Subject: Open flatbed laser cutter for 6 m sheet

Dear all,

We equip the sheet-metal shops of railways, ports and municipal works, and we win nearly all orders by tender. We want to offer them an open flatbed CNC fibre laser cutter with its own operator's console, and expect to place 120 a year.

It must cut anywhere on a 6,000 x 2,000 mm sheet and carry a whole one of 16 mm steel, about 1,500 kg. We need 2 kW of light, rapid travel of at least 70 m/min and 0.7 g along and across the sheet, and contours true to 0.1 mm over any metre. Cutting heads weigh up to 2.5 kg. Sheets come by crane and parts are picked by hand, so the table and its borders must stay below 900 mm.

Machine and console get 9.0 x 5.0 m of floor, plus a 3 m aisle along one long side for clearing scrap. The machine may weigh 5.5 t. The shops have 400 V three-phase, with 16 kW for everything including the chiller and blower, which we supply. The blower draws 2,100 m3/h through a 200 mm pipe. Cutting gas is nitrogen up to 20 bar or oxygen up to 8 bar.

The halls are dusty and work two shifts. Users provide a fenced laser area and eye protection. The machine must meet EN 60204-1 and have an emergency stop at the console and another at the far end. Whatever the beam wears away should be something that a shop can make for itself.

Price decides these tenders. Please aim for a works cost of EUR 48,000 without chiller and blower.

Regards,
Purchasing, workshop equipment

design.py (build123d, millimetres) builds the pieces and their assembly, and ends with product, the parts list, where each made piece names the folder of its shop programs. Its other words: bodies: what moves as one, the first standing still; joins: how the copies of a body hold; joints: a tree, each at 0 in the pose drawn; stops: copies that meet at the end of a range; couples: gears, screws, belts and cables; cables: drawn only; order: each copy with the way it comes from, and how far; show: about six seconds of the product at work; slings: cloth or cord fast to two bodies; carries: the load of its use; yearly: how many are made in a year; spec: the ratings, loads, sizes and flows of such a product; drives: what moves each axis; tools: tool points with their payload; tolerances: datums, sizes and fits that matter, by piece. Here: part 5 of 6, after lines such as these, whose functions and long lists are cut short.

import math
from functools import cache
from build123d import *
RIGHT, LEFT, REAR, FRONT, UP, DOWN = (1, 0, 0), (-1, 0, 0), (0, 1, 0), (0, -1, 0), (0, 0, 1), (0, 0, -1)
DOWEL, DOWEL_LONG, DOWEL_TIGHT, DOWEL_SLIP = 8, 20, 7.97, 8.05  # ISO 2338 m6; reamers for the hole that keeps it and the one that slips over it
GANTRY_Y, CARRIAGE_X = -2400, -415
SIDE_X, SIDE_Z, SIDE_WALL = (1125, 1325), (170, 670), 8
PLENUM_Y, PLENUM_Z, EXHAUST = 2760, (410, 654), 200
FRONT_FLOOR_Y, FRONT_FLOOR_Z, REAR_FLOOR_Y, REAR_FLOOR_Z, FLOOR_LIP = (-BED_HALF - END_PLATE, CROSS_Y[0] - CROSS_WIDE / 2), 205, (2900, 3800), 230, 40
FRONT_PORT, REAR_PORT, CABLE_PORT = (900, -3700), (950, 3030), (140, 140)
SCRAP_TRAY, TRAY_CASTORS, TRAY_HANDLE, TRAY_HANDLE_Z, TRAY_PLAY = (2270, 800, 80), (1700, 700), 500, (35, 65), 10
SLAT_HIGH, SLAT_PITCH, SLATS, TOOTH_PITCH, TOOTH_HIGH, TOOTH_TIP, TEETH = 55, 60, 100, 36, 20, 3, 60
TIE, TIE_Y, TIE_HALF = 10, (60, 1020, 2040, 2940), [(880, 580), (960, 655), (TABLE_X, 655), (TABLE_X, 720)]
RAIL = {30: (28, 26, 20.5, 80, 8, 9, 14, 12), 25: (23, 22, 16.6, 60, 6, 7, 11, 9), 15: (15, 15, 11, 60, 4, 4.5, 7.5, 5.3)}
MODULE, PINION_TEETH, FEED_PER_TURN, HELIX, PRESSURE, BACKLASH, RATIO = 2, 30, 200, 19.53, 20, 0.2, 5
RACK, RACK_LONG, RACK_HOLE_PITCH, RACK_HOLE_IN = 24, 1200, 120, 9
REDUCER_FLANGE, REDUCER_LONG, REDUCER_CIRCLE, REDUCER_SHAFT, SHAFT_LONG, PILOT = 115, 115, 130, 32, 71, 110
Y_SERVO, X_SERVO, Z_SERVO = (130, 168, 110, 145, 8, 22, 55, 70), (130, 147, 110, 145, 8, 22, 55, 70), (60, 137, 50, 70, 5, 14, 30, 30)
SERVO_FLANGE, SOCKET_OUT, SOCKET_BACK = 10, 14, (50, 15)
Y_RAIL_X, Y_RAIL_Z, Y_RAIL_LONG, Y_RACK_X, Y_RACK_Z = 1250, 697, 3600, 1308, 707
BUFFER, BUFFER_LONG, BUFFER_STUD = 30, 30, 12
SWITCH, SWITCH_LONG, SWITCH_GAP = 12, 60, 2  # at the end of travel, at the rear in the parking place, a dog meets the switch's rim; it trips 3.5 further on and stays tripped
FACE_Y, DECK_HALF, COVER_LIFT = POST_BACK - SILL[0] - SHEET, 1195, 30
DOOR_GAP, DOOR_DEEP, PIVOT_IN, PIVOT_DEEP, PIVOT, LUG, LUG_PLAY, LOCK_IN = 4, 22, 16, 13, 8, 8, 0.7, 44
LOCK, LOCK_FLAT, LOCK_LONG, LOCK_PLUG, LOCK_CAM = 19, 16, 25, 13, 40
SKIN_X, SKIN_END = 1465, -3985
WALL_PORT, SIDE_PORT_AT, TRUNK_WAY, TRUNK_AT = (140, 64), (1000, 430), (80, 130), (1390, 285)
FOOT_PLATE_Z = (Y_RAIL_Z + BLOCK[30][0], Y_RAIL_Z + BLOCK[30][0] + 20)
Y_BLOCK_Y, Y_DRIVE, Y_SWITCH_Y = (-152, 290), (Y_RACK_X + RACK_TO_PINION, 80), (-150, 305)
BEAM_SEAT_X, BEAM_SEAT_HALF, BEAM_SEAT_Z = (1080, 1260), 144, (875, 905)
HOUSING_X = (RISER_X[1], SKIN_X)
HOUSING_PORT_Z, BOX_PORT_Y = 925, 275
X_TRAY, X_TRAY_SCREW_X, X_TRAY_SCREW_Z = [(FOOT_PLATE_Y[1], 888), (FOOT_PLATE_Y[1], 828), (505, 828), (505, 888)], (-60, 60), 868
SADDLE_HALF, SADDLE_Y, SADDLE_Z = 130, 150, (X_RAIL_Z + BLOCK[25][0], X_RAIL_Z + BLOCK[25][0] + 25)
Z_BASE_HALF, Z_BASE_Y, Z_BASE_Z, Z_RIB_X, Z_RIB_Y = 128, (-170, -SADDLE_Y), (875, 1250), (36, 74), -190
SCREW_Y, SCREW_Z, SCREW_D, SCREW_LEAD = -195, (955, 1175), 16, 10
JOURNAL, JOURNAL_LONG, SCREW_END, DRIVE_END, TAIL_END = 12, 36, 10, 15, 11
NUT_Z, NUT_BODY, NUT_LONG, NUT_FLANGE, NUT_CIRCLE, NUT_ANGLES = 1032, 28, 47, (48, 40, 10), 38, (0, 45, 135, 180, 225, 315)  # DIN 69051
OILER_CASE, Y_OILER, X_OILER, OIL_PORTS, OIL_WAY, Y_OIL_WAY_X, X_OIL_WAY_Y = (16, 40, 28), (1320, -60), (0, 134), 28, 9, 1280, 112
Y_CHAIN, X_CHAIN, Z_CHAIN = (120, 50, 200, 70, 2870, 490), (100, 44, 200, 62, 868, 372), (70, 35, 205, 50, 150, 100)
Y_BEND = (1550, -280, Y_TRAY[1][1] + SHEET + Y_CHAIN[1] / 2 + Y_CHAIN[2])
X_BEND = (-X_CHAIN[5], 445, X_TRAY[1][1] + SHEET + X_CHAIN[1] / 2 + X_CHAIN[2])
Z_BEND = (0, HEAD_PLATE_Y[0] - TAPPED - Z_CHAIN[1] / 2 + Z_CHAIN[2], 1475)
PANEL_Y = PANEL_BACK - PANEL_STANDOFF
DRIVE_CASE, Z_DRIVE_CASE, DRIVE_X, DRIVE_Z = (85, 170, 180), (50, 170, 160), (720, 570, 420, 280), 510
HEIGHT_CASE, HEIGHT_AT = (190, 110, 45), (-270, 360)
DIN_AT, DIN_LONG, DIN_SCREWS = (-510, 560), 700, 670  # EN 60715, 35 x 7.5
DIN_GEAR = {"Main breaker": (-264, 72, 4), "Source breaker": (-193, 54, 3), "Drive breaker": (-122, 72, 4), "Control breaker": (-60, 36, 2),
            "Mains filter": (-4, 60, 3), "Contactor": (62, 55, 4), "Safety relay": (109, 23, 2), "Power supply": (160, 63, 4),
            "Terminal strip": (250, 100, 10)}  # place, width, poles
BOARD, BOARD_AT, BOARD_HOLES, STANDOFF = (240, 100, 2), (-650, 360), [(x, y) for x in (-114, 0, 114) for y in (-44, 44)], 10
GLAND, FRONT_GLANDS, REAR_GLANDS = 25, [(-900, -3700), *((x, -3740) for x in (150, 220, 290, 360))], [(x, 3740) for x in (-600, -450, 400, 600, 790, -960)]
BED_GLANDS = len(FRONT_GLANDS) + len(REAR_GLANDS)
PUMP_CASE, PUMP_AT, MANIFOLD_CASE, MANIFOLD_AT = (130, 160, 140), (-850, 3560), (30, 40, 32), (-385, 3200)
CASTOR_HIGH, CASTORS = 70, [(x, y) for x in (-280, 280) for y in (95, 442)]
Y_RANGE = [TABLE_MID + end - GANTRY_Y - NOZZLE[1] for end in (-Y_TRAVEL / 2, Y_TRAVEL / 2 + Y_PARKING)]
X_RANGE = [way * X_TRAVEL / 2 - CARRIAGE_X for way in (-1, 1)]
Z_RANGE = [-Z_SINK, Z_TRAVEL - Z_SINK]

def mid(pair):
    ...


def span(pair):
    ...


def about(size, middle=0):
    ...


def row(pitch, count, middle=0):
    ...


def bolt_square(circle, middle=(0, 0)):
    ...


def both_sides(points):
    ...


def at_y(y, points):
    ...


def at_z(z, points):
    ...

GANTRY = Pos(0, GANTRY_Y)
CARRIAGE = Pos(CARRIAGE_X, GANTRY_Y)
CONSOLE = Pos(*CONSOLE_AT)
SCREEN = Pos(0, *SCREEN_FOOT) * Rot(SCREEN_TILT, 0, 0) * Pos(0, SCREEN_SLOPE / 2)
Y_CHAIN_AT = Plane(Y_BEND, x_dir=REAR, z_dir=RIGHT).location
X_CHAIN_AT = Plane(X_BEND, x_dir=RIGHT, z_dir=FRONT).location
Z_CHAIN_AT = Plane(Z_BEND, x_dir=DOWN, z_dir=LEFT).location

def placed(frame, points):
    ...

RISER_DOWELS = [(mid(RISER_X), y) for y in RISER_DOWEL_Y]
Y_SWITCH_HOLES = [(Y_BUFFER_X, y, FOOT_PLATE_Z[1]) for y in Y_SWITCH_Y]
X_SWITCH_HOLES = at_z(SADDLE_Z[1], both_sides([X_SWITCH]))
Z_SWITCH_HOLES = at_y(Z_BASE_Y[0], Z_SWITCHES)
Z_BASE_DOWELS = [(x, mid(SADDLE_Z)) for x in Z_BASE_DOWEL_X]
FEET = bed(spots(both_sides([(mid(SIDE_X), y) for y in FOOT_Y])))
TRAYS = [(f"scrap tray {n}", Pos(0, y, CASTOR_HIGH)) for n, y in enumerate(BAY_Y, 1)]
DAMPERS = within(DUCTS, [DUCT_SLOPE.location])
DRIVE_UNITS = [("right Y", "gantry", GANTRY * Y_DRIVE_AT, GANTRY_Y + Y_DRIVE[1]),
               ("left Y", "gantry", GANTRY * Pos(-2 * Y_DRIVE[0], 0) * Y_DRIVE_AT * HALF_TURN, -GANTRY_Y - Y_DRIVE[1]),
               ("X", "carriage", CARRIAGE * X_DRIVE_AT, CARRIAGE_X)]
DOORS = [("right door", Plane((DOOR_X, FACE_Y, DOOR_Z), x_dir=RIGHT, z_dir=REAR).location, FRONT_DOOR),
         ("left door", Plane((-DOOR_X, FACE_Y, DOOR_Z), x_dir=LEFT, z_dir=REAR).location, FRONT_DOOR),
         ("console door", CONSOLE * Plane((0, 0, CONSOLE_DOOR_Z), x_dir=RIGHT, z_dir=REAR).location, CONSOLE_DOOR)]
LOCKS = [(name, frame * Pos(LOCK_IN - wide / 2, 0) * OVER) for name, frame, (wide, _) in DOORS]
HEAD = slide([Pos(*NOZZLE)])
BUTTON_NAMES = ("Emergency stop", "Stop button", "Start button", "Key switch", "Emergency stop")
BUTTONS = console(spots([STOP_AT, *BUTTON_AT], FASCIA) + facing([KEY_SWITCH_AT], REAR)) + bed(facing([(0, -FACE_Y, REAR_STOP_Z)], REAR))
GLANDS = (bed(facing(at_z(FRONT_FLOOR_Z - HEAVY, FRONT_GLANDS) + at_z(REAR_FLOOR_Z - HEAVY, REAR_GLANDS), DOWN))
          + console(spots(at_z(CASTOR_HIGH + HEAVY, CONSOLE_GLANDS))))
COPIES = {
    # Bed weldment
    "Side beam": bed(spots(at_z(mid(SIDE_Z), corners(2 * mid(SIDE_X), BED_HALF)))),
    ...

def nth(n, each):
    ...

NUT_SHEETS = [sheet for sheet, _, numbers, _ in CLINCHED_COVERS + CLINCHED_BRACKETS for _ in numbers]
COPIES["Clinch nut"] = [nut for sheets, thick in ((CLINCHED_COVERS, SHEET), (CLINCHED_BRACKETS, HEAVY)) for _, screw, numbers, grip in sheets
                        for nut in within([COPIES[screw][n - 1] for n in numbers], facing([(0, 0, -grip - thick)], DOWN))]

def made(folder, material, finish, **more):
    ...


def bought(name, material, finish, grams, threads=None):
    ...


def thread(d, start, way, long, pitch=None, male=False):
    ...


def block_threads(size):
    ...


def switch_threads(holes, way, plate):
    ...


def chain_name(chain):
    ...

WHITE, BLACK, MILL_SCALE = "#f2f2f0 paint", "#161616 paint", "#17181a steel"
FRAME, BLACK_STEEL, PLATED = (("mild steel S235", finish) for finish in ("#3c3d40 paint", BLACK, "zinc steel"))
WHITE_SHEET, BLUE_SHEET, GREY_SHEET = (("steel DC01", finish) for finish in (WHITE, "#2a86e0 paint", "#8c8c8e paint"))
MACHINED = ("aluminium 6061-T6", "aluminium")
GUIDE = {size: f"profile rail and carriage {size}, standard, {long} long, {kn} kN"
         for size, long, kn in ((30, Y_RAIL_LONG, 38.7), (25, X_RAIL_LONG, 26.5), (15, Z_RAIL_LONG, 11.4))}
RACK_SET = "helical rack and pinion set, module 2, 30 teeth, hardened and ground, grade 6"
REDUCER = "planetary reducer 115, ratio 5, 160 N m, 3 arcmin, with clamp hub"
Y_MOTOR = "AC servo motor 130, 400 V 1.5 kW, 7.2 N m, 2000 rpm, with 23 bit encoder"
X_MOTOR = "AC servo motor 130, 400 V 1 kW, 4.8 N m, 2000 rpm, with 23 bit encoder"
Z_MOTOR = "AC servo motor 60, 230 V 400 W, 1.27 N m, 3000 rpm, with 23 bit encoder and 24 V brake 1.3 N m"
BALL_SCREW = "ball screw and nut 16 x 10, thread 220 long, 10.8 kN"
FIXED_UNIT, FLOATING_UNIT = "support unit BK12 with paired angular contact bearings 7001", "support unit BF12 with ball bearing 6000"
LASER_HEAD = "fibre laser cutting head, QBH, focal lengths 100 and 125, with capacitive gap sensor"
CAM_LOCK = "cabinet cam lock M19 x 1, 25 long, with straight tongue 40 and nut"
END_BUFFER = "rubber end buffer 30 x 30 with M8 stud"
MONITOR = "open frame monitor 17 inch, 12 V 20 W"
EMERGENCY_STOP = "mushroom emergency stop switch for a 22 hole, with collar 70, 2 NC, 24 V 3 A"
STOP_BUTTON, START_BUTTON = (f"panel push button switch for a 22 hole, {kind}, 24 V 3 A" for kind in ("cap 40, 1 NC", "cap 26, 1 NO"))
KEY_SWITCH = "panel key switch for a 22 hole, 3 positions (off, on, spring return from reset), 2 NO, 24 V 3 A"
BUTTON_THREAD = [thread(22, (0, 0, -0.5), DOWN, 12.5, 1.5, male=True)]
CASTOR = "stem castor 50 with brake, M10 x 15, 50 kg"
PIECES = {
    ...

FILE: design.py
    "Side panel": made("side_panel", *WHITE_SHEET),
    "Ported side panel": made("ported_side_panel", *WHITE_SHEET),
    "Y chain tray": made("y_chain_tray", *WHITE_SHEET),
    "Pivot lug": made("pivot_lug", "mild steel S235", WHITE),
    "Side trim": made("side_trim", *BLUE_SHEET),
    "Right nose trim": made("right_nose_trim", *BLUE_SHEET),
    "Left nose trim": made("left_nose_trim", *BLUE_SHEET),
    "Front skirt": made("front_skirt", *GREY_SHEET),
    "Rear skirt": made("rear_skirt", *GREY_SHEET),
    "Rear tray skirt": made("rear_tray_skirt", *GREY_SHEET),
    "Front tray skirt": made("front_tray_skirt", *GREY_SHEET),
    "Clinch nut": {"bought": "CLINCH M5"},
    "Fan nut": {"bought": "CLINCH M4"},
    "Pivot pin": bought("slotted spring pin ISO 8752 8 x 16, heavy duty", "spring steel", "blackened steel", 4),
    "Cam lock barrel": bought(CAM_LOCK, "zinc die-cast", "chrome", 26, [thread(LOCK, (0, 0, 0), DOWN, LOCK_LONG, 1, male=True)]),
    "Cam lock plug": bought(CAM_LOCK, "zinc die-cast", "zinc steel", 30),
    "Cam lock nut": bought(CAM_LOCK, "zinc steel", "zinc steel", 3, [thread(LOCK, (0, 0, 0), UP, 3, 1)]),
    "Ball unit screw": {"bought": "ISO7380 M4x8", "finish": "blackened steel"},
    "End cover screw": {"bought": "ISO7380 M5x10", "finish": "zinc steel"},
    "Hatch screw": {"bought": "ISO7380 M5x10", "finish": "zinc steel"},
    "Trim screw": {"bought": "ISO7380 M5x10", "finish": "zinc steel"},
    "Side panel screw": {"bought": "ISO7380 M5x10", "finish": "zinc steel"},
    "Post screw": {"bought": "ISO7380 M5x16", "finish": "zinc steel"},
    "Y rail": bought(GUIDE[30], "bearing steel", "ground steel", 16100),
    "Y block": bought(GUIDE[30], "bearing steel", "ground steel", 880, block_threads(30)),
    "X rail": bought(GUIDE[25], "bearing steel", "ground steel", 7700),
    "X block": bought(GUIDE[25], "bearing steel", "ground steel", 510, block_threads(25)),
    "Z rail": bought(GUIDE[15], "bearing steel", "ground steel", 435),
    "Z block": bought(GUIDE[15], "bearing steel", "ground steel", 180, block_threads(15)),
    "Y rail screw": {"bought": "ISO4762 M8x25"},
    "X rail screw": {"bought": "ISO4762 M6x25"},
    "Z rail screw": {"bought": "ISO4762 M4x16"},
    "Rack": bought(RACK_SET, "hardened steel", "ground steel", 4850),
    "Rack screw": {"bought": "ISO4762 M6x30"},
    "Buffer": bought(END_BUFFER, "rubber", "black rubber", 22),
    "Buffer stud": bought(END_BUFFER, "zinc steel", "zinc steel", 16, [thread(8, (0, 0, 0), DOWN, BUFFER_STUD, male=True)]),
    "Limit switch": bought("inductive proximity switch M12 x 1, 4 mm, 24 V, PNP, NO and NC outputs", "brass", "nickel", 30, [thread(SWITCH, (0, 0, 1), UP, SWITCH_LONG - 1, 1, male=True)]),
    "Switch nut": {"bought": "ISO4035 M12x1"},
    "X dog": made("x_dog", *PLATED),
    "X dog screw": {"bought": "ISO4762 M4x10 with thread lock"},
    "X stop": made("x_stop", *MACHINED),
    "Gantry riser": made("gantry_riser", *MACHINED),
    "Beam seat": made("beam_seat", *MACHINED),
    "Foot plate": made("foot_plate", *MACHINED, threads=switch_threads(Y_SWITCH_HOLES, DOWN, FOOT_PLATE_Z)),
    "X stop screw": {"bought": "ISO4762 M8x40"},
    "Y block screw": {"bought": "ISO4762 M8x30"},
    "Y block washer": {"bought": "ISO7089 M8"},
    "Riser screw": {"bought": "ISO4762 M12x160"},
    "Gantry beam": made("gantry_beam", "aluminium A356", "aluminium"),
    "Beam screw": {"bought": "ISO4762 M12x45"},
    "Dowel": {"bought": "ISO2338 8x20"},
    "Spark shield": made("spark_shield", *GREY_SHEET),
    "X chain tray": made("x_chain_tray", *GREY_SHEET),
    "Pinion guard": made("pinion_guard", *GREY_SHEET),
    "Rack guard": made("rack_guard", *GREY_SHEET),
    "Housing wrap": made("housing_wrap", *WHITE_SHEET),
    "Inner cheek": made("inner_cheek", *WHITE_SHEET),
    "Outer cheek": made("outer_cheek", *WHITE_SHEET),
    "Ported cheek": made("ported_cheek", *WHITE_SHEET),
    "Box bracket": made("box_bracket", *WHITE_SHEET),
    "Box wrap": made("box_wrap", *WHITE_SHEET),
    "Box cheek": made("box_cheek", *WHITE_SHEET),
    "Housing lid": made("housing_lid", *BLUE_SHEET),
    "Service cover": made("service_cover", *WHITE_SHEET),
    "Service cover screw": {"bought": "ISO7380 M5x10 with thread lock", "finish": "zinc steel"},
    "Guard screw": {"bought": "ISO7380 M5x10 with thread lock", "finish": "zinc steel"},
    "Spark shield screw": {"bought": "ISO7380 M5x10 with thread lock", "finish": "zinc steel"},
    "Lid screw": {"bought": "ISO7380 M5x10 with thread lock", "finish": "zinc steel"},
    "Housing screw": {"bought": "ISO7380 M5x10 with thread lock", "finish": "zinc steel"},
    "Box screw": {"bought": "ISO7380 M5x10 with thread lock", "finish": "zinc steel"},
    "X tray screw": {"bought": "ISO7380 M5x10 with thread lock", "finish": "zinc steel"},
    "Motor plate": made("motor_plate", *MACHINED),
    "Jack block": made("jack_block", *MACHINED),
    "Motor plate washer": {"bought": "ISO7089 M8"},
    "Motor plate screw": {"bought": "ISO4762 M8x35"},
    "Jack block screw": {"bought": "ISO4762 M6x30"},
    "Jack screw": {"bought": "ISO4017 M8x25"},
    "Jack nut": {"bought": "ISO4035 M8"},
    "Reducer case": bought(REDUCER, "steel", "aluminium", 4600, [*(thread(8, p, UP, 18) for p in at_z(0, bolt_square(REDUCER_CIRCLE))),
                                                                 *(thread(8, p, DOWN, 18) for p in at_z(REDUCER_LONG, bolt_square(Y_SERVO[3])))]),
    "Reducer output": bought(REDUCER, "hardened steel", "ground steel", 2000, [thread(12, (0, 0, 0.5 - SHAFT_LONG), UP, 27)]),
    "Reducer input": bought(REDUCER, "hardened steel", "ground steel", 500),
    "Reducer screw": {"bought": "ISO4762 M8x20"},
    "Pinion": bought(RACK_SET, "hardened steel", "ground steel", 430),
    "Pinion key": bought("parallel key DIN 6885 A 10 x 8 x 22", "steel C45", "bright steel", 11),
    "Pinion washer": bought("shaft end washer 40 x 13 x 8, hardened", "hardened steel", "blackened steel", 70),
    "Pinion screw": {"bought": "ISO4762 M12x30 with thread lock"},
    "Y servo stator": bought(Y_MOTOR, "aluminium", "black paint", 5700),
    "Y servo rotor": bought(Y_MOTOR, "steel", "bright steel", 1800),
    "X servo stator": bought(X_MOTOR, "aluminium", "black paint", 5500),
    "X servo rotor": bought(X_MOTOR, "steel", "bright steel", 1500),
    "Z servo stator": bought(Z_MOTOR, "aluminium", "black paint", 1600),
    "Z servo rotor": bought(Z_MOTOR, "steel", "bright steel", 400),
    "Servo screw": {"bought": "ISO4762 M8x25"},
    "Z servo screw": {"bought": "ISO4762 M5x20 with thread lock"},
    "Saddle": made("saddle", *MACHINED, threads=switch_threads(X_SWITCH_HOLES, DOWN, SADDLE_Z)),
    "Z base": made("z_base", *MACHINED, threads=switch_threads(Z_SWITCH_HOLES, REAR, Z_BASE_Y)),
    "Gusset": made("gusset", *MACHINED),
    "Z motor bracket": made("z_motor_bracket", *MACHINED),
    "Nut housing": made("nut_housing", *MACHINED),
    "Head plate": made("head_plate", *MACHINED),
    "Z flag": made("z_flag", *PLATED),
    "Z flag screw": {"bought": "ISO4762 M5x14 with thread lock"},
    "X block screw": {"bought": "ISO4762 M6x25"},
    "Gusset screw": {"bought": "ISO4762 M6x35"},
    "Z base screw": {"bought": "ISO4762 M8x25"},
    "Z bracket screw": {"bought": "ISO4762 M6x25"},
    "Coupling": bought("disc coupling with clamp hubs 30 x 35, bores 10 and 14, 6 N m", "aluminium", "aluminium", 55),
    "Ball screw": bought(BALL_SCREW, "bearing steel", "bright steel", 370, [thread(JOURNAL, (0, 0, JOURNAL_LONG), DOWN, 14, 1, male=True)]),
    "Ball nut": bought(BALL_SCREW, "bearing steel", "grey steel", 240),
    "Fixed support": bought(FIXED_UNIT, "steel", "blackened steel", 340),
    "Fixed bearing outer rings": bought(FIXED_UNIT, "bearing steel", "ground steel", 28),
    "Fixed bearing inner rings": bought(FIXED_UNIT, "bearing steel", "ground steel", 35),
    "Bearing lock nut": bought("bearing lock nut M12 x 1", "steel", "blackened steel", 13, [thread(JOURNAL, (0, 0, 0), UP, 8, 1)]),
    "Floating support": bought(FLOATING_UNIT, "steel", "blackened steel", 280),
    "Floating bearing outer ring": bought(FLOATING_UNIT, "bearing steel", "ground steel", 13),
    "Floating bearing inner ring": bought(FLOATING_UNIT, "bearing steel", "ground steel", 6),
    "Support screw": {"bought": "ISO4762 M6x45"},
    "Z buffer": bought("ring buffer 28 x 20 x 15", "rubber", "black rubber", 6),
    "Ball nut screw": {"bought": "ISO4762 M5x20 with thread lock"},
    "Z block screw": {"bought": "ISO4762 M4x14"},
    "Nut housing screw": {"bought": "ISO4762 M5x20 with thread lock"},
    "Chain mast": made("chain_mast", *PLATED),
    "Chain arm": made("chain_arm", *PLATED),
    "Chain anchor": made("chain_anchor", *PLATED),
    "Mast screw": {"bought": "ISO4762 M5x20 with thread lock"},
    "Chain arm screw": {"bought": "ISO4762 M6x20 with thread lock"},
    "Anchor screw": {"bought": "ISO7380 M5x10 with thread lock", "finish": "zinc steel"},
    "Cutting head": bought(LASER_HEAD, "aluminium", "aluminium", 2100),
    "Window drawer": bought(LASER_HEAD, "aluminium", "black paint", 90),
    "Lens": bought(LASER_HEAD, "glass", "clear", 8),
    "Ceramic ring": bought(LASER_HEAD, "ceramic", "white plastic", 50),
    "Nozzle": bought(LASER_HEAD, "copper", "copper", 30),
    "Sensor amplifier": bought(LASER_HEAD, "aluminium", "black paint", 80),
    "Fibre plug": bought("QBH fibre plug, water cooled", "stainless steel", "bright steel", 300),
    "Head screw": {"bought": "ISO4762 M5x16"},
    "Right hood side": made("right_hood_side", *WHITE_SHEET),
    "Left hood side": made("left_hood_side", *WHITE_SHEET),
    "Hood front": made("hood_front", *WHITE_SHEET),
    "Hood back": made("hood_back", *WHITE_SHEET),
    "Hood lid": made("hood_lid", *GREY_SHEET),
    "Hood cap": made("hood_cap", *BLUE_SHEET),
    "Hood window": bought("laser safety window 3 mm, OD 6 at 1070 nm, IEC 60825-4, cut to size", "acrylic", "#303236 plastic", 230),
    "Hood screw": {"bought": "ISO7380 M5x10 with thread lock", "finish": "zinc steel"},
    "Hood flange screw": {"bought": "ISO7380 M5x10 with thread lock", "finish": "zinc steel"},
    "Hood front screw": {"bought": "ISO7380 M5x10 with nylon patch", "finish": "blackened steel"},
    "End frame screw": {"bought": "ISO7380 M5x10 with thread lock", "finish": "zinc steel"},
    "Y drag chain run": bought(chain_name(Y_CHAIN), "PA6-GF30", "black plastic", 5200),
    "Y drag chain loop": bought(chain_name(Y_CHAIN), "PA6-GF30", "black plastic", 1900),
    "X drag chain run": bought(chain_name(X_CHAIN), "PA6-GF30", "black plastic", 1200),
    "X drag chain loop": bought(chain_name(X_CHAIN), "PA6-GF30", "black plastic", 1500),
    "Z drag chain run": bought(chain_name(Z_CHAIN), "PA6-GF30", "black plastic", 50),
    "Z drag chain loop": bought(chain_name(Z_CHAIN), "PA6-GF30", "black plastic", 900),
    "Chain screw": {"bought": "ISO7380 M5x10 with thread lock", "finish": "zinc steel"},
    "Electrical panel": made("electrical_panel", "galvanised steel DX51D", "zinc steel"),
    "Panel washer": {"bought": "ISO7089 M6"},
    "Panel screw": {"bought": "ISO4762 M6x12"},
    "Servo drive": bought("servo amplifier 400 V 1.5 kW, 5.4 A, 16 A peak, stop input, braking resistor, dynamic brake, safe torque off", "aluminium", "black plastic", 2700),
    "Z servo drive": bought("servo amplifier 230 V 400 W, 2.8 A, 9 A peak, stop input, safe torque off", "aluminium", "black plastic", 1100),
    "Height controller": bought("capacitive height controller 24 V 12 W", "aluminium", "dark grey paint", 700),
    "DIN rail": bought("DIN rail 35 x 7.5, 700 long", "steel", "zinc steel", 240),
    "Main breaker": bought("main circuit breaker 4 pole 400 V 40 A, rail clip", "PA6", "white plastic", 480),
    "Source breaker": bought("circuit breaker 3 pole 400 V 20 A, rail clip", "PA6", "white plastic", 360),
    "Drive breaker": bought("circuit breaker 4 pole 400 V 16 A, rail clip", "PA6", "white plastic", 480),
    "Control breaker": bought("circuit breaker 2 pole 230 V 6 A, rail clip", "PA6", "white plastic", 240),
    "Mains filter": bought("mains filter 230 V 6 A, rail clip", "PA6", "grey plastic", 350),
    "Contactor": bought("contactor 4 pole 400 V 25 A, coil 24 V, rail clip", "PA6", "dark grey plastic", 520),
    "Safety relay": bought("two-channel safety relay 24 V, 2 instant contacts and 2 delayed by 0.3 s, monitored reset, rail clip", "PA6", "yellow plastic", 190),
    "Power supply": bought("power supply 230 V to 24 V 240 W, 10 A, rail clip", "PA6", "grey plastic", 1000),
    "Terminal strip": bought("terminal strip 10 way 400 V 41 A with earth terminals, rail clip", "PA6", "grey plastic", 220),
    "Gear screw": {"bought": "ISO7380 M5x10 with thread lock", "finish": "zinc steel"},
    "Standoff": bought("hexagon standoff M3 x 10, male and female", "brass", "nickel", 2, [thread(3, (0, 0, 0), DOWN, 6, male=True), thread(3, (0, 0, STANDOFF), DOWN, 7)]),
    "Terminal board": made("terminal_board", "FR4", "green plastic"),
    "Board screw": {"bought": "ISO7380 M3x6", "finish": "zinc steel"},
    "Fan": bought("fan 120 x 38, 24 V 6 W", "PBT", "black plastic", 250),
    "Fan filter": bought("filter cassette for a 120 fan, with slide-out G3 mat", "ABS", "black plastic", 45),
    "Fan screw": {"bought": "ISO4762 M4x55"},
    "Cable gland": bought("cable gland M25 x 1.5", "PA6", "grey plastic", 20, [thread(GLAND, (0, 0, 0), DOWN, 11, 1.5, male=True)]),
    "Gland nut": bought("gland nut M25 x 1.5", "PA6", "grey plastic", 4, [thread(GLAND, (0, 0, 0), UP, 6, 1.5)]),
    "Earth stud": bought("weld stud M5 x 12, ISO 13918 PT, steel 4.8, copper plated", "mild steel S235", "copper plated steel", 2, [thread(5, (0, 0, 2), UP, 10, male=True)]),
    "Earth lug": bought("crimp ring terminal M5, 4-6 mm2", "copper, tinned", "tin", 1.5),
    "Earth nut": {"bought": "ISO7040 M5"},
    "Earth screw": {"bought": "ISO7380 M5x10 with nylon patch", "finish": "zinc steel"},
    "Floor grommet": bought("rubber grommet strip for a 140 x 140 port in 3 mm sheet", "rubber", "black rubber", 17),
    "Trunk grommet": bought("rubber grommet strip for a 80 x 130 port in 3 mm sheet", "rubber", "black rubber", 12),
    "Wall grommet": bought("rubber grommet strip for a 140 x 64 port in 2 mm sheet", "rubber", "black rubber", 11),
    "Oil distributor": bought("oil distributor with metering valves, for 4 tube", "brass", "brass", 140),
    "Distributor screw": {"bought": "ISO7380 M5x10 with thread lock", "finish": "zinc steel"},
    "Oil dripper": bought("oil drip fitting M6 for 4 tube, 28 long", "brass", "brass", 6, [thread(6, (0, 0, 0), DOWN, 10, male=True)]),
    "Air line grommet": bought("rubber grommet for a 25 hole in 2 mm sheet", "rubber", "black rubber", 3),
    "Laser source": bought("fibre laser source, 2 kW of light, 400 V, water cooled, with interlock", "steel", "dark grey paint", 48000),
    "Gas valve": bought("gas solenoid valve with check valve, 25 bar, 24 V 10 W", "brass", "brass", 550),
    "Gas manifold": bought("gas manifold block with three push-in ports for 10 tube and a gauge port, 25 bar", "brass", "brass", 280,
                           [thread(10, (0, 0, MANIFOLD_CASE[2]), DOWN, 12, 1)]),
    "Pressure switch": bought("gas pressure switch M10 x 1, 0.3 to 25 bar, oxygen clean, 24 V, 1 NO", "brass", "brass", 90, [thread(10, (0, 0, 0), DOWN, 9, 1, male=True)]),
    "Zone valves": bought("valve terminal, six 3/2 air valves with twin outlets for 4 tube, bus node, 24 V 5 W", "aluminium", "grey paint", 750),
    "Gas regulator": bought("proportional oxygen regulator 9 bar, 24 V 3 W", "aluminium", "grey paint", 400),
    "Oil pump": bought("guideway oil pump 2 l with timer, 24 V 20 W", "PA6", "#d9b44a plastic", 2600),
    "Service screw": {"bought": "ISO7380 M5x10", "finish": "zinc steel"},
    "Console front": made("console_front", *WHITE_SHEET),
    "Console cheek": made("console_cheek", *WHITE_SHEET),
    "Console shelf": made("console_shelf", *WHITE_SHEET),
    "Console head": made("console_head", *WHITE_SHEET),
    "Console back": made("console_back", *WHITE_SHEET),
    "Console floor": made("console_floor", *WHITE_SHEET),
    "Keyboard tray": made("keyboard_tray", *WHITE_SHEET),
    "Valance": made("valance", *BLUE_SHEET),
    "Bezel": made("bezel", "aluminium 5052-H32", WHITE),
    "Fascia": made("fascia", "aluminium 5052-H32", BLACK),
    "Fascia screw": {"bought": "ISO7380 M5x25", "finish": "blackened steel"},
    "Monitor": bought(MONITOR, "steel", "black paint", 2600),
    "Display": bought(MONITOR, "glass", "#1f6fc4 plastic", 600),
    "Monitor screw": {"bought": "ISO7380 M5x10", "finish": "zinc steel"},
    "Emergency stop body": bought(EMERGENCY_STOP, "PA6", "#e8821e plastic", 20, BUTTON_THREAD),
    "Emergency stop head": bought(EMERGENCY_STOP, "PA6", "red plastic", 14),
    "Emergency stop contacts": bought(EMERGENCY_STOP, "PA6", "grey plastic", 28),
    "Stop button body": bought(STOP_BUTTON, "PA6", "black plastic", 12, BUTTON_THREAD),
    "Stop button head": bought(STOP_BUTTON, "PC", "red plastic", 8),
    "Stop button contacts": bought(STOP_BUTTON, "PA6", "grey plastic", 19),
    "Start button body": bought(START_BUTTON, "PA6", "black plastic", 12, BUTTON_THREAD),
    "Start button head": bought(START_BUTTON, "PC", "grey plastic", 3),
    "Start button contacts": bought(START_BUTTON, "PA6", "grey plastic", 19),
    "Key switch body": bought(KEY_SWITCH, "PA6", "black plastic", 12, BUTTON_THREAD),
    "Key switch head": bought(KEY_SWITCH, "zinc die-cast", "nickel", 35),
    "Key switch contacts": bought(KEY_SWITCH, "PA6", "grey plastic", 19),
    "Button nut": bought("fixing ring M22 x 1.5", "PA6", "grey plastic", 4, [thread(22, (0, 0, 0), UP, 6, 1.5)]),
    "Grommet": bought("split rubber grommet for an 18 hole in 2 mm sheet", "rubber", "black rubber", 2),
    "Keyboard": bought("USB keyboard", "ABS", "black plastic", 600),
    "Shelf screw": {"bought": "ISO7380 M5x10", "finish": "zinc steel"},
    "Computer": bought("industrial computer with motion card, 230 V 250 W", "steel", "black paint", 6500),
    "Computer screw": {"bought": "ISO7380 M5x10", "finish": "zinc steel"},
    "Castor fork": bought(CASTOR, "steel", "zinc steel", 130, [thread(10, (0, 0, CASTOR_HIGH), UP, 15, male=True)]),
    "Castor wheel": bought(CASTOR, "PA6", "grey plastic", 40),
    "Castor nut": {"bought": "ISO4032 M10"},
}


def names(piece, *numbers):
    return [f"{piece}-{n}" for n in numbers or range(1, len(COPIES[piece]) + 1)]


PLACE = {name: place for piece in COPIES for name, (_, place) in zip(names(piece), COPIES[piece])}
BODIES = {}
for piece, stands in COPIES.items():
    for name, (body, _) in zip(names(piece), stands):
        BODIES.setdefault(body, []).append(name)


# ---------------------------------------------------------------- joins and joints

def nearest(piece, copy, point=(0, 0, 0)):
    """The copy of the piece that stands closest to a point of another copy."""
    return min(names(piece), key=lambda name: (PLACE[name].position - (PLACE[copy] * Pos(*point)).position).length)


def joined(how, piece, host, point=(0, 0, 0)):
    return [[copy, nearest(host, copy, point), how] for copy in names(piece)]


def pairs(how, these, those):
    return [[a, b, how] for a, b in zip(these, those)]


BEAM_WALL = (SIDE_X[1], 0, 0)
DOOR_HOSTS = ["Front cover-1", "Front cover-1", "Console front-1"]
JOINS = [
    # The bed is MAG welded, the covers are TIG welded and ground flush.
    *pairs("weld", names("Side beam", 1, 3), names("Side beam", 2, 4)),
    *(join for piece in ("Cross member", "Deck bearer") for point in both_sides([BEAM_WALL]) for join in joined("weld", piece, "Side beam", point)),
    *(join for piece in ("End plate", "Seat bar", "Extraction panel", "Cover bracket", "Y stop") for join in joined("weld", piece, "Side beam", BEAM_WALL)),
    *joined("weld", "Foot bracket", "Side beam"), *joined("weld", "Table side", "Side beam"),
    *(join for piece, y in (("Front floor", FRONT_FLOOR_Y[0]), ("Rear floor", REAR_FLOOR_Y[0]), ("Plenum", PLENUM_Y))
      for point in both_sides([(SIDE_X[0], y)]) for join in joined("weld", piece, "Side beam", point)),
    *(join for piece in ("Slag shield", "End shield", "Front bulkhead", "Rear bulkhead") for join in joined("weld", piece, "Cross member")),
    *joined("weld", "Front bulkhead", "Table end"), *joined("weld", "Rear bulkhead", "Table end"), ["Front floor-1", "Sill-1", "weld"],
    *pairs("weld", names("Y dog"), names("Y stop", 1, 3, 2, 4)),
    *joined("weld", "Tray handle", "Scrap tray"), *joined("weld", "Tray castor fork", "Scrap tray"),
    *(join for piece, host in (("Sill", "End plate"), ("Table end", "Table side"), ("Slat tie", "Table side"))
      for point in both_sides([BEAM_WALL])[:1 if piece == "Sill" else 2] for join in joined("weld", piece, host, point)),
    *pairs("weld", names("Sill"), names("End plate", 2, 4)),
    *joined("weld", "Exhaust pipe", "Plenum"), *joined("weld", "Table side cap", "Table side"),
    *pairs("weld", names("Front door") + names("Console door") + names("Front floor") + names("Console floor"), names("Earth stud")),  # by the stud gun
    *pairs("weld", names("Post cheek"), sorted(2 * names("Post wrap"))),
    *pairs("weld", names("Pivot lug", 1, 3, 5, 2, 4, 6), 2 * DOOR_HOSTS), *pairs("weld", names("Door keeper"), DOOR_HOSTS),
    *pairs("weld", names("Right nose trim") + names("Left nose trim"), names("Side trim", 1, 3, 4, 2)),
    *(join for piece in ("Inner cheek", "Outer cheek", "Ported cheek") for join in joined("weld", piece, "Housing wrap")),
    *joined("weld", "Box bracket", "Ported cheek"), *joined("weld", "Box wrap", "Box cheek"),
    *([f"{side} hood side-1", "Hood back-1", "weld"] for side in ("Right", "Left")),
    *(join for host in ("front", "shelf", "head", "back", "floor") for join in joined("weld", "Console cheek", f"Console {host}")),
    *joined("press", "Pivot pin", "Pivot lug"), *pairs("press", names("Clinch nut"), NUT_SHEETS), *joined("press", "Fan nut", "Front floor"),
    *pairs("press", names("Dowel"), names("Foot plate", 1, 1, 2, 2) + names("Gantry riser", 1, 1, 2, 2) + names("Beam seat") + names("Saddle", 1, 1)),
    ["Floating bearing inner ring-1", "Ball screw-1", "press"],
    # The clamp screws of the bought hubs are not drawn
    *pairs("clamp", names("Reducer input"), names("Y servo rotor") + names("X servo rotor")),
    ["Coupling-1", "Ball screw-1", "clamp"], ["Coupling-1", "Z servo rotor-1", "clamp"],
    *([f"{name}-1", "DIN rail-1", "clamp"] for name in DIN_GEAR),  # by their own spring clips
    *pairs("glue", names("Z buffer"), ["Fixed support-1", "Floating support-1"]), *joined("glue", "Deck seal", "Table end"),
    *pairs("glue", ["Pleated bellows right-1", "Pleated bellows left-1"], names("Nut strip")),
    *(join for y in TIE_Y for join in joined("rests", "Slat comb", "Slat tie", (0, y))),
    *([slat, comb, "rests"] for slat, y in zip(names("Slat"), row(SLAT_PITCH, SLATS)) for comb in names("Slat comb")[4 * (y < 0):][:4]),
    ["Keyboard-1", "Keyboard tray-1", "rests"],
]


def along(place, way):
    return tuple(round(v, 6) + 0 for v in (place * Pos(*way)).position - place.position)


def hinge(name, host, place, way=UP, **more):
    return {"name": name, "type": "hinge", "on": host, "moves": name, "at": tuple(place.position), "axis": along(place, way), **more}


DOOR_SWING = round(2 * math.degrees(math.atan2(PIVOT_IN, PIVOT_DEEP)), 1)
JOINTS = [
    {"name": "Y", "type": "slide", "on": "bed", "moves": "gantry", "at": (Y_RAIL_X, GANTRY_Y, FOOT_PLATE_Z[0]), "axis": REAR, "range": Y_RANGE},
    {"name": "X", "type": "slide", "on": "gantry", "moves": "carriage", "at": (CARRIAGE_X, GANTRY_Y, SADDLE_Z[0]), "axis": RIGHT, "range": X_RANGE},
    {"name": "Z", "type": "slide", "on": "carriage", "moves": "Z slide", "at": (CARRIAGE_X, GANTRY_Y + SCREW_Y, NUT_Z), "axis": UP, "range": Z_RANGE},
    *(hinge(f"{name} {shaft}", body, frame) for name, body, frame, _ in DRIVE_UNITS for shaft in ("pinion", "rotor")),
    hinge("Z screw", "carriage", PLACE["Ball screw-1"]),
    *(hinge(name, "bed", frame * Pos(wide / 2 - PIVOT_IN, 0, PIVOT_DEEP), FRONT, range=[0, DOOR_SWING], after={f"{name} lock": 90}) for name, frame, (wide, _) in DOORS),
    *(hinge(f"{name} lock", name, place, range=[0, 90]) for name, place in LOCKS),
    *({"name": name, "type": "slide", "on": "bed", "moves": name, "at": tuple(place.position), "axis": LEFT,
       "range": [0, SCRAP_TRAY[0] / 2 + SKIN_X + TRAY_PLAY], "loose": True} for name, place in TRAYS),
]
STOPS = [{"joint": name, "at": angle, "between": [leaf, other]}
         for (name, _, _), leaf, keeper, host in zip(DOORS, names("Front door") + names("Console door"), names("Door keeper"), DOOR_HOSTS)
         for angle, other in ((0, keeper), (DOOR_SWING, host))]
COUPLES = [
    *({"follows": f"{name} pinion", "drive": name[-1], "ratio": way * 360 / FEED_PER_TURN, "between": [pinion, nearest("Rack", pinion)], "unit": True}
      for (name, *_), pinion, way in zip(DRIVE_UNITS, names("Pinion"), (1, -1, 1))),
    *({"follows": f"{name} rotor", "drive": f"{name} pinion", "ratio": RATIO, "between": [f"Reducer input-{n}", f"Reducer output-{n}"], "unit": True}
      for n, (name, *_) in enumerate(DRIVE_UNITS, 1)),
    {"follows": "Z screw", "drive": "Z", "ratio": -360 / SCREW_LEAD, "between": ["Ball screw-1", "Ball nut-1"], "unit": True},
]
# Rail and rack seats and their shoulders: all six bars are cut in one clamping of the welded bed, from one zero.
SEAT_FACES = [(Y_RAIL_X, 0, Y_RAIL_Z), (Y_RAIL_X + RAIL[30][0] / 2, 0, Y_RAIL_Z + 2), (Y_RACK_X + RACK_HOLE_IN, 0, Y_RACK_Z), (Y_RACK_X, 0, Y_RACK_Z + 2)]
# Dowel holes are reamed H7 and held in position, so that both pins of a pair go in.
DOWEL_HOLES = {
    "Foot plate": at_z(FOOT_PLATE_Z[1] - DOWEL, RISER_DOWELS),
    "Gantry riser": at_z(FOOT_PLATE_Z[1] + DOWEL, RISER_DOWELS) + at_z(BEAM_SEAT_Z[0] - DOWEL, RISER_DOWELS),
    "Beam seat": at_z(BEAM_SEAT_Z[0] + DOWEL, RISER_DOWELS),
    "Saddle": at_y(DOWEL - SADDLE_Y, Z_BASE_DOWELS),
    "Z base": at_y(-DOWEL - SADDLE_Y, Z_BASE_DOWELS),
}


# ---------------------------------------------------------------- order of assembly

def brought(what, **way_in):
    """One step for copies that come in together; a sheet gets its clinch nuts first."""
    these = names(what) if what in list(COPIES) else what
    if not set(these) & set(NUT_SHEETS):
        return [{"put": these, **way_in}]
    if len(these) > 1:
        return [step for sheet in these for step in brought([sheet], **way_in)]
    nuts, group = [n for n, sheet in enumerate(NUT_SHEETS, 1) if sheet in these], f"{these[0].lower()} with nuts"
    return [{"group": group, "steps": [{"put": these}, *driven("Clinch nut", 20, nuts)]}, {"put": [f"@{group}"], **way_in}]


def put(what, way=UP, travel=100):
    return brought(what, **{"from": way, "travel": travel})


def led(what, *moves):
    """A way in with corners; the moves count from the place outward."""
    return brought(what, path=moves)


def singly(piece, way=UP, travel=100, numbers=()):
    """A step for each copy; way is in the piece's own coordinates."""
    return [step for name in names(piece, *numbers) for step in put([name], along(PLACE[name], way), travel)]


def driven(piece, travel=40, numbers=()):
    """Screws, nuts and washers, each along its own axis."""
    ways = {}
    for name in names(piece, *numbers):
        ways.setdefault(along(PLACE[name], UP), []).append(name)
    return [step for way, these in ways.items() for step in put(these, way, travel)]


def unit(*pieces, number=1):
    return [f"{piece}-{number}" for piece in pieces]


def aside(name, steps, way=UP, travel=100):
    return [{"group": name, "steps": steps}, *put([f"@{name}"], way, travel)]


def drive_unit(n, servo):
    """A rack drive with its jack and its oiling."""
    drive = aside(f"rack drive {n}", [
        *put(unit("Reducer case", "Reducer output", "Reducer input", number=n)), *put(names("Motor plate", n), DOWN), *driven("Reducer screw", 90, nth(n, 4)),
        *singly("Pinion key", RIGHT, 100, [n]), *put(names("Pinion", n), DOWN), *driven("Pinion washer", 40, [n]), *driven("Pinion screw", 40, [n]),
        *put(servo), *driven("Servo screw", 190, nth(n, 4))], UP, 500)
    jack = aside(f"jack {n}", [*put(names("Jack screw", n)), *singly("Jack nut", DOWN, 30, [n]), *singly("Jack block", LEFT, 30, [n])])
    return [*driven("Oil dripper", 40, [n]), *drive, *driven("Motor plate washer", 40, nth(n, 4)), *driven("Motor plate screw", 50, nth(n, 4)),
            *jack, *driven("Jack block screw", 40, nth(n, 2)), *put(names("Oil distributor", n)), *driven("Distributor screw", 40, nth(n, 2))]


def button(n, number=1, behind=100):
    name = BUTTON_NAMES[n - 1]
    return [*put(unit(f"{name} body", f"{name} head", number=number), along(BUTTONS[n - 1][1], UP)), *driven("Button nut", behind, [n]),
            *singly(f"{name} contacts", DOWN, behind, [number])]


def earthed(n):
    return [step for piece in ("Earth stud", "Earth lug", "Earth nut") for step in driven(piece, 20, [n])]


def hung_door(n, leaf, pin_path=(), plug_path=()):
    """Pins and lock go in while the door stands open, and the lock gets its tongue last; here the door is shut"""
    return [*aside(f"door {n}", [*put([leaf]), *earthed(n), *put(names("Cam lock barrel", n), FRONT), *put(names("Cam lock nut", n), REAR)], FRONT),
            *singly("Pivot pin", DOWN, 18, [2 * n - 1]), *led(names("Pivot pin", 2 * n), along(PLACE[f"Pivot pin-{2 * n}"], (0, 0, -18)), *pin_path),
            *led(names("Cam lock plug", n), (0, 60, 0), *plug_path)]


def side_cover(n, panel, nose, skirt, way):
    inward = (-way[0], 0, 0)
    return aside(f"side cover {n}", [*put(names("Side trim", n)), *put([nose], along(PLACE[nose], FRONT)), *put([panel], way), *put([skirt], inward),
                                     *driven("Trim screw", 20, nth(n, 6))], way, 200)


BED_WELDING = [
    *singly("Side beam", UP, 600, (1, 2)), *put("Cross member", UP, 600), *singly("Side beam", RIGHT, 300, (3, 4)),
    *put("Foot bracket", DOWN),
    *aside("front floor", [*put("Front floor"), *driven("Fan nut", 20), *driven("Earth stud", 20, [4])], UP, 600), *put("Rear floor", UP, 600),
    *put("Slag shield", UP, 500), *put("End shield", UP, 500), *singly("Extraction panel", UP, 300), *put("Front bulkhead", UP, 300), *put("Plenum", UP, 300),
    *put("Rear bulkhead", UP, 300), *put("Exhaust pipe", UP, 300), *singly("Seat bar"), *put("End plate", UP, 800), *singly("Sill", FRONT),
    *singly("Y stop", RIGHT, 200), *put("Y dog"), *singly("Cover bracket", RIGHT, 200),
    *singly("Table side"), *put("Table side cap"), *put("Table end", UP, 200), *put("Slat tie", UP, 300), *put("Deck bearer", UP, 200),
]
BED_FITTING = [
    *singly("Foot lock nut", RIGHT, 300),
    *(step for n in range(1, len(FEET) + 1) for step in aside(f"foot {n}", [*put(names("Levelling foot", n)), *put(names("Foot nut", n))], DOWN)),
    *singly("Y rail"), *driven("Y rail screw"), *singly("Rack", UP, 100, nth(1, 12)), *driven("Rack screw", 40, nth(1, 120)),
    *singly("Y block", LEFT, 1100, (2, 1, 4, 3)),
    *(step for n in range(1, 5) for step in put(unit("Buffer", "Buffer stud", number=n), along(PLACE[f"Buffer-{n}"], UP), 30)),
    *(step for n, (_, place) in enumerate(DAMPERS, 1) for step in led(unit("Damper frame", "Damper gate", number=n), along(place, (0, 0, 80)), (0, 0, 300))),
    *driven("Damper screw"), *singly("Slat comb", UP, 200), *put("Slat"), *put("Ball transfer unit"), *driven("Ball unit screw"),
]
GANTRY_FITTING = [
    *(step for n, way in ((1, LEFT), (2, RIGHT))
      for step in aside(f"gantry foot {n}", [*put(names("Foot plate", n)), *put(names("Pinion guard", n), way), *driven("Guard screw", 20, nth(n, 3))])),
    *driven("Y block washer"), *driven("Y block screw"), *driven("Limit switch", 80, nth(1, 4)), *driven("Switch nut", 40, nth(1, 4)),
    *driven("Dowel", 30, nth(1, 4)), *put("Gantry riser"), *driven("Dowel", 30, nth(2, 4)), *put("Beam seat"), *driven("Riser screw", 180),
    *driven("Dowel", 30, (9, 10)), *put("Gantry beam"), *driven("Beam screw", 240), *put("Spark shield", FRONT), *driven("Spark shield screw"),
    *put("X rail"), *driven("X rail screw"), *singly("Rack", UP, 100, (13, 14)), *driven("Rack screw", 40, nth(7, 20)),
    *put(names("X block", 1, 2), LEFT, 850), *put(names("X block", 3, 4), RIGHT, 1700), *put("X dog"), *driven("X dog screw"),
    *put(names("X stop", 1, 2)), *driven("X stop screw", 90, nth(1, 4)),
    *(step for n in (5, 6) for step in put(unit("Buffer", "Buffer stud", number=n), along(PLACE[f"Buffer-{n}"], UP), 30)),
    *drive_unit(1, unit("Y servo stator", "Y servo rotor")), *drive_unit(2, unit("Y servo stator", "Y servo rotor", number=2)),
]
Z_UNIT = [
    *put("Z base"), *put("Z rail", FRONT), *driven("Z rail screw"), *put(names("Z block", 1, 3), DOWN), *put(names("Z block", 2, 4), UP, 260),
    *driven("Limit switch", 80, (7, 8)), *driven("Switch nut", 60, (7, 8)),
    *aside("Z screw set", [
        *put(unit("Ball screw", "Ball nut")), *put("Nut housing", DOWN), *driven("Ball nut screw"),
        *put(["Z buffer-1"]), *put(unit("Fixed support", "Fixed bearing outer rings", "Fixed bearing inner rings")), *driven("Bearing lock nut"), *put("Coupling"),
        *put(["Z buffer-2"], DOWN), *put(unit("Floating support", "Floating bearing outer ring", "Floating bearing inner ring"), DOWN)], FRONT),
    *driven("Support screw", 60), *put("Z motor bracket"), *driven("Z bracket screw"), *put(unit("Z servo stator", "Z servo rotor")), *driven("Z servo screw", 160),
]
CARRIAGE_FITTING = [
    *aside("saddle", [*put("Saddle"), *put("Gusset"), *driven("Gusset screw", 50, nth(1, 4)), *driven("Dowel", 30, (11, 12)),
                      *put(names("X stop", 3, 4), DOWN), *driven("X stop screw", 50, nth(2, 4))], UP, 200),
    *driven("X block screw"), *driven("Limit switch", 80, (5, 6)), *driven("Switch nut", 40, (5, 6)),
    *aside("Z unit", Z_UNIT, FRONT), *driven("Z base screw", 80), *driven("Gusset screw", 80, nth(2, 4)),
    *aside("head plate", [*put("Head plate"), *put("Z flag", REAR), *driven("Z flag screw")], FRONT),
    *driven("Z block screw"), *driven("Nut housing screw"), *put("Chain mast", FRONT), *driven("Mast screw"),
    *drive_unit(3, unit("X servo stator", "X servo rotor")),
    *put("Chain arm", REAR), *put("Rack guard", REAR), *driven("Chain arm screw"),
    *put(unit("Cutting head", "Window drawer", "Ceramic ring", "Nozzle", "Sensor amplifier") + names("Lens"), FRONT), *driven("Head screw", 110),
    *driven("Earth lug", 20, [7]), *driven("Earth screw", 20, [2]),
    {**put("Fibre plug")[0], "turn": {"at": tuple(PLACE["Fibre plug-1"].position), "axis": UP, "angle": 90}},
]
ELECTRICS = [
    *aside("electrical panel", [
        *put("Electrical panel"), *put("Servo drive", FRONT), *put("Z servo drive", FRONT), *put("Height controller", FRONT), *put("DIN rail", FRONT),
        *driven("Gear screw"), *(step for name in DIN_GEAR for step in put(name, RIGHT, DIN_LONG // 2 + 60 - DIN_GEAR[name][0])),
        *driven("Earth lug", 20, [6]), *driven("Earth screw", 20, [1]), *driven("Standoff"), *put("Terminal board", FRONT), *driven("Board screw")], FRONT, 400),
    *driven("Panel washer"), *driven("Panel screw"), *earthed(4)[1:], *driven("Floor grommet", 20), *driven("Trunk grommet", 20),
    *put("Laser source", REAR, 900), *put("Gas regulator", REAR, 600), *put("Gas manifold", REAR, 800), *put("Gas valve", REAR, 500),
    *put("Zone valves", REAR, 900), *put("Oil pump", REAR, 500), *driven("Service screw", 260), *driven("Pressure switch"), *driven("Air line grommet", 20),
    *driven("Cable gland", 30, nth(1, BED_GLANDS)),
    *(step for numbers, y in ((nth(1, len(FRONT_GLANDS)), -400), (range(len(FRONT_GLANDS) + 1, BED_GLANDS + 1), 400))
      for step in led(names("Gland nut", *numbers), (0, 0, 80), (0, y, 0))),
    *(step for piece in ("Fan filter", "Fan") for step in led(piece, (0, 0, 60), (0, -400, 0))), *driven("Fan screw", 70),
]

COVERING = [
    *(step for n in range(1, 5) for step in aside(f"post {n}", [*put(names("Post wrap", n)), *singly("Post cheek", LEFT, 50, [2 * n - 1]),
                                                                *singly("Post cheek", RIGHT, 50, [2 * n])], along(PLACE[f"Post wrap-{n}"], FRONT))),
    *driven("Post screw"),
    *put("Pleated bellows front"), *put("Pleated bellows rear"), *singly("End frame screw", UP, 15, nth(2, 8)), *driven("End frame screw", 40, nth(1, 8)),
    *put("Deck seal"),
    {"group": "front cover", "steps": [*put("Front cover"), *put(names("Pivot lug", 1, 2, 3, 4) + names("Door keeper", 1, 2), REAR),
                                       *hung_door(1, "Front door-1"), *hung_door(2, "Front door-2")]},
    {"group": "rear cover", "steps": [*put("Rear cover"), *button(5, number=2)]},
    *led(["@front cover"], (0, 0, COVER_LIFT), (0, -600, 0)), *led(["@rear cover"], (0, 0, COVER_LIFT), (0, 1600, 0)), *driven("End cover screw"),
    *put("Service hatch", REAR), *driven("Hatch screw"),
    *side_cover(1, "Side panel-1", "Right nose trim-1", "Front skirt-1", RIGHT), *side_cover(2, "Ported side panel-1", "Left nose trim-2", "Rear skirt-1", RIGHT),
    *side_cover(3, "Side panel-2", "Right nose trim-2", "Rear tray skirt-1", LEFT), *side_cover(4, "Side panel-3", "Left nose trim-1", "Front tray skirt-1", LEFT),
    *put("Y chain tray", RIGHT), *driven("Side panel screw"),
    *aside("right housing", [*put(["Housing wrap-1"]), *put(["Inner cheek-1"], LEFT), *put("Ported cheek", RIGHT), *put("Box bracket", RIGHT)], UP, 500),
    *aside("left housing", [*put(["Housing wrap-2"]), *put(["Inner cheek-2"], RIGHT), *put("Outer cheek", LEFT)], UP, 500),
    *driven("Housing screw", 250), *driven("Wall grommet", 20), *put(["Service cover-1"], RIGHT), *put(["Service cover-2"], LEFT), *driven("Service cover screw"),
    *(step for side, n, way in (("left", 2, 1), ("right", 1, -1)) for step in (
        {"group": f"{side} bellows", "steps": [*put(f"Pleated bellows {side}"), *put(names("Nut strip", n), DOWN, 300)]},
        *led([f"@{side} bellows"], (way * span(HOUSING_X), 0, 0), (0, 0, 400)))),
]
CLOSING = [
    *singly("End frame screw", UP, 15, nth(6, 4)), *driven("End frame screw", 40, nth(5, 4)), *put("X chain tray", REAR), *driven("X tray screw", 160),
    *put(unit("Y drag chain run", "Y drag chain loop"), FRONT, 4000), *driven("Chain screw", 20, nth(1, 4)),
    *put(unit("X drag chain run", "X drag chain loop"), LEFT, 1700), *driven("Chain screw", 20, nth(2, 4)),
    *aside("chain box", [*put("Box wrap"), *put("Box cheek", RIGHT)], RIGHT, 200), *driven("Box screw"),
    *put("Housing lid", (0, -0.8, 0.6), 300), *driven("Lid screw"),
    *aside("hood", [*put("Hood back"), *put("Right hood side", RIGHT), *put("Left hood side", LEFT)], UP, 700),
    *aside("Z chain", [*put("Chain anchor"), *put(unit("Z drag chain run", "Z drag chain loop"), FRONT), *driven("Chain screw", 20, (9, 10))], UP, 300),
    *driven("Anchor screw", 250), *driven("Chain screw", 200, (11, 12)),
    *led(["Hood lid-1"], (0, 0, 40), (0, -46, 0), (300, 0, 0)), *put(["Hood lid-2"]), *driven("Hood screw"),
    *aside("hood front", [*put("Hood front"), *put("Hood window", FRONT), *put("Hood cap", FRONT, 150), *driven("Hood front screw")], FRONT, 300),
    *driven("Hood flange screw"),
    *(step for n, (name, _) in enumerate(TRAYS, 1) for step in aside(name, [
        *put(names("Scrap tray", n)), *put(names("Tray handle", n), LEFT),
        *(step for k in nth(n, 4) for step in put(unit("Tray castor fork", "Tray castor wheel", number=k), DOWN))], LEFT, 2 * SKIN_X)),
]
CONSOLE_FITTING = aside("console", [
    *put("Console floor"), *driven("Earth stud", 20, [5]), *put("Console back", REAR), *put(["Console cheek-1"], LEFT), *put(["Console cheek-2"], RIGHT),
    *put("Console shelf", FRONT, 250), *put("Console head", UP, 500),
    *aside("console front", [*put("Console front"), *put(names("Pivot lug", 5, 6) + names("Door keeper", 3), REAR)], FRONT),
    *(step for n in range(1, 5) for step in put(unit("Castor fork", "Castor wheel", number=n), DOWN)),
    *(step for n, x in ((1, 100), (2, -100)) for step in led(names("Castor nut", *nth(n, 2)), (0, 0, 60), (x, 0, 0), (0, -600, 0))),
    *(step for piece in ("Earth lug", "Earth nut") for step in led(names(piece, 5), (0, 0, 60), (0, -400, 0))),
    *(step for piece, travel in (("Cable gland", 100), ("Gland nut", 30)) for step in driven(piece, travel, range(BED_GLANDS + 1, len(GLANDS) + 1))),
    *led("Computer", (0, 0, 60), (0, -500, 0)), *driven("Computer screw", 380),
    *hung_door(3, "Console door-1", [(-280, 290, 0), (0, 0, 800)], [(180, 240, 0), (0, 0, 1100)]),
    *button(4, behind=700), *put(unit("Monitor", "Display"), along(SCREEN, UP)), *driven("Monitor screw"), *driven("Bezel"),
    *aside("fascia", [*put("Fascia"), *button(1), *button(2), *button(3)], along(SCREEN, UP)),
    *driven("Fascia screw"), *put("Grommet", FRONT), *put("Valance", FRONT, 250), *put("Keyboard tray", FRONT, 200), *driven("Shelf screw", 20),
    *led("Keyboard", (0, 0, 30), (0, -200, 0))], RIGHT)


# ---------------------------------------------------------------- cables and hoses

def via(body, frame, *points, radius=0):
    return [(body, Vector(p), radius) for p in placed(frame, points)]


def on_bed(*points):
    return via("bed", Location(), *points)


def on_gantry(*points):
    return via("gantry", GANTRY, *points)


def on_carriage(*points):
    return via("carriage", CARRIAGE, *points)


def on_head(*points):
    return via(*HEAD[0], *points)


def on_console(*points):
    return via("bed", CONSOLE, *points)


def cable(d, finish, route, bend=0):
    """Straight runs between the route's corners, each rounded to its own radius, to bend, or to four diameters."""
    ways = [(b[1] - a[1]).normalized() for a, b in zip(route, route[1:])]
    legs = [(b[1] - a[1]).length for a, b in zip(route, route[1:])]
    cuts = [0, *((radius or bend or 4 * d) * math.tan(math.radians(a.get_angle(b)) / 2) for (_, _, radius), a, b in zip(route[1:], ways, ways[1:])), 0]
    through = [(*route[0][:2], ways[0])]
    for k, (body, corner, _) in enumerate(route[1:-1], 1):
        cut = cuts[k] * min(1, *(legs[n] / (cuts[n] + cuts[n + 1] + 1) for n in (k - 1, k)))
        through += [(body, corner - ways[k - 1] * cut, ways[k - 1]), (body, corner + ways[k] * cut, ways[k])][:1 + (cut > 0.5)]
    through.append((*route[-1][:2], ways[-1]))
    return {"d": d, "finish": finish, "through": [[body, [round(v, 1) for v in p], [round(v, 3) for v in way]] for body, p, way in through]}


def in_chain(chain, frame, bodies, across, outward):
    """From the fixed end to the moving end, in one lane."""
    radius, (fixed_run, moving_run) = chain[2] + outward, chain[4:]
    return [*via(bodies[0], frame, (fixed_run, -radius, across)),
            *via(bodies[1], frame, (-radius, -radius, across), (-radius, radius, across), radius=radius),
            *via(bodies[1], frame, (moving_run, radius, across))]


LANE, UNDER_BEAM_Z, HOOD_WAY_Z = 13, 115, 1275
UNDER_BELLOWS_Y, UNDER_BELLOWS_Z = 200, 845  # in the housings, what runs forward dips under the hem of the X bellows
POWER, SIGNAL, SENSOR, FIBRE, HOSE, EARTH = (f"{colour} rubber" for colour in ("dark grey", "green", "black", "yellow", "blue", "#9acd32"))


def lane(column, tier, columns=8):
    """Offsets of a lane across and through a flat bundle; the tier is 1 or -1."""
    return LANE * (column - (columns - 1) / 2), 7 * tier


def to_trunk(port, a, b, level):
    """From a level inside a compartment down through its floor, under the side beam and up behind the side panel."""
    (x, y), (trunk_x, trunk_z), way = port, TRUNK_AT, math.copysign(1, port[1])
    return on_bed((x - b, y + a, level), (x - b, y + a, UNDER_BEAM_Z - b), (trunk_x + b, y + a, UNDER_BEAM_Z - b), (trunk_x + b, y + a, trunk_z + way * a))


def to_gantry(port, level, column, tier):
    """On through the cover brackets, the side panel, the Y chain and its box, to the right housing's cheek."""
    a, b = lane(column, tier)
    (trunk_x, trunk_z), (y, z), x = TRUNK_AT, SIDE_PORT_AT, Y_BEND[0] + a
    low, high = about(2 * (Y_CHAIN[2] + b), Y_BEND[2])
    return [*to_trunk(port, a, b, level),
            *on_bed((trunk_x + b, y + a, trunk_z + math.copysign(1, port[1]) * a), (trunk_x + b, y + a, z - b), (x, y + a, z - b), (x, y - 160, z - b), (x, y - 280, low)),
            *in_chain(Y_CHAIN, GANTRY * Y_CHAIN_AT, ("bed", "gantry"), a, b),
            *on_gantry((x, BOX_PORT_Y + 10 + b, high), (x, BOX_PORT_Y + a + b, HOUSING_PORT_Z + b))]


def in_housing(x, column, tier):
    a, b = lane(column, tier)
    return x, BOX_PORT_Y + a + b, HOUSING_PORT_Z + b


def to_tray(column, tier, y, z):
    """Out of the right housing's back and down into the X tray."""
    corner = in_housing(mid(HOUSING_X) + lane(column, tier)[0], column, tier)
    return on_gantry(corner, (corner[0], y, corner[2]), (1200, y, corner[2]), (1050, y, z))


def to_left_housing(column, tier, place):
    """Along the tray's front wall, clear of the X chain, and in at the left housing's back."""
    x, y, z = 14 * (place - 3) - mid(HOUSING_X), X_TRAY[0][0] + 14 + 12 * (place % 2), X_TRAY[1][1] + 10 + 12 * (place // 2)
    return [*to_tray(column, tier, y + 26, z), *on_gantry((900, y, z), (-1000, y, z), (-1200, y, HOUSING_PORT_Z), (x, y, HOUSING_PORT_Z))]


def hood_lane(column):
    return 92 + lane(column, 0, 5)[0]


def to_carriage(column, tier, x_column, x_tier):
    """Through the X chain, and forward inside the hood's right wall."""
    a, b = lane(x_column, x_tier, 5)
    low, high = about(2 * (X_CHAIN[2] + b), X_BEND[2])
    return [*to_tray(column, tier, X_BEND[1] + a, low), *in_chain(X_CHAIN, CARRIAGE * X_CHAIN_AT, ("gantry", "carriage"), -a, b),
            *on_carriage((hood_lane(x_column), X_BEND[1] + a, high), (hood_lane(x_column), 330, high))]


def to_head(port, level, column, tier, x_column, x_tier, x):
    """The whole way to the Z chain's moving end; x is the lane there."""
    y, z = Z_BEND[1] + Z_CHAIN[2], HOOD_WAY_Z - 12 + x
    return [*to_gantry(port, level, column, tier), *to_carriage(column, tier, x_column, x_tier), *on_carriage((hood_lane(x_column), y, z), (x, y, z)),
            *in_chain(Z_CHAIN, CARRIAGE * Z_CHAIN_AT, ("carriage", "Z slide"), -x, 0),
            *via("Z slide", CARRIAGE, (x, Z_BEND[1] - Z_CHAIN[2], Z_BEND[2] - Z_CHAIN[5] - 22))]


def servo_socket(copy, servo, encoder, out):
    """A point in front of the motor's power or encoder socket, and the socket."""
    body, y, z = next(body for body in BODIES if copy in BODIES[body]), servo[0] / 2 + SOCKET_OUT, servo[1] - SOCKET_BACK[encoder]
    return via(body, PLACE[copy], (0, y + out, z), (0, y, z))


def drive_plug(number, right, upper, level):
    """From a drive's plug straight up or down to a level."""
    wide, long, high = Z_DRIVE_CASE if number == 3 else DRIVE_CASE
    x, y = about(wide / 2, DRIVE_X[number])[right], PANEL_Y - high - 7
    return on_bed((x, y, about(long / 2 + 50, DRIVE_Z)[upper]), (x, y, level))


def din_terminal(name, pole, upper, level):
    place, wide, poles = DIN_GEAR[name]
    x, y = row(wide / poles, poles, DIN_AT[0] + place)[pole], PANEL_Y - 38
    return on_bed((x, y, about(88, DIN_AT[1])[upper]), (x, y, level))


def board_terminal(x, upper, level):
    x, y = BOARD_AT[0] + x, PANEL_Y - STANDOFF - BOARD[2] - 4
    return on_bed((x, y, about(BOARD[1] - 6, BOARD_AT[1])[upper]), (x, y, level))


def height_socket(x, upper, level):
    x, y = HEIGHT_AT[0] + x, PANEL_Y - HEIGHT_CASE[2] / 2
    return on_bed((x, y, about(HEIGHT_CASE[1], HEIGHT_AT[1])[upper]), (x, y, level))


def unit_port(copy, point, way, out=60):
    return via("bed", PLACE[copy], point, Vector(point) + Vector(way) * out)


def through_gland(number, inside, d, beside=0):
    """From a level inside, down through a gland to the floor; two leads in one gland lie beside its middle."""
    at = PLACE[f"Cable gland-{number}"].position
    return on_bed((at.X + beside, at.Y, inside), (at.X + beside, at.Y, d / 2 + 1))


def to_y_motor(number, encoder):
    """Forward between the reducer and the inner cheek, and up to the socket on the motor's front."""
    side, socket = (1, -1)[number - 1], servo_socket(f"Y servo stator-{number}", Y_SERVO, encoder, 45 + 15 * encoder)
    x, y = side * (HOUSING_X[0] + 13 + 12 * encoder), socket[0][1].Y - GANTRY_Y
    return on_gantry(*at_z(UNDER_BELLOWS_Z, [(x, UNDER_BELLOWS_Y), (x, y), (side * Y_DRIVE[0], y)])) + socket


def motor_cables(encoder):
    """The power cables of the four motors, or their encoder cables."""
    tier, d, finish = (-1, 7, SIGNAL) if encoder else (1, 10, POWER)
    levels = [330 + 22 * n + 11 * encoder for n in range(4)][::-1]
    starts = [drive_plug(n, encoder, False, level) + to_gantry(FRONT_PORT, level, column, tier) for n, (column, level) in enumerate(zip((4, 0, 1, 2), levels))]
    x_socket, z_socket = servo_socket("X servo stator-1", X_SERVO, encoder, 39), servo_socket("Z servo stator-1", Z_SERVO, encoder, 60)
    x_level, z_level = x_socket[0][1].Z, z_socket[0][1].Z
    ends = [on_gantry(in_housing(Y_OIL_WAY_X, 4, tier)) + to_y_motor(1, encoder),
            to_left_housing(0, tier, encoder) + on_gantry((14 * (encoder - 3) - mid(HOUSING_X), BOX_PORT_Y, HOUSING_PORT_Z)) + to_y_motor(2, encoder),
            to_carriage(1, tier, 4, tier) + on_carriage((hood_lane(4), 200, x_level)) + x_socket,
            to_carriage(2, tier, 3, tier) + on_carriage((hood_lane(3), 220, z_level - 30), (hood_lane(3), 0, z_level - 30), (hood_lane(3), -90, z_level)) + z_socket]
    return [cable(d, finish, start + end) for start, end in zip(starts, ends)]
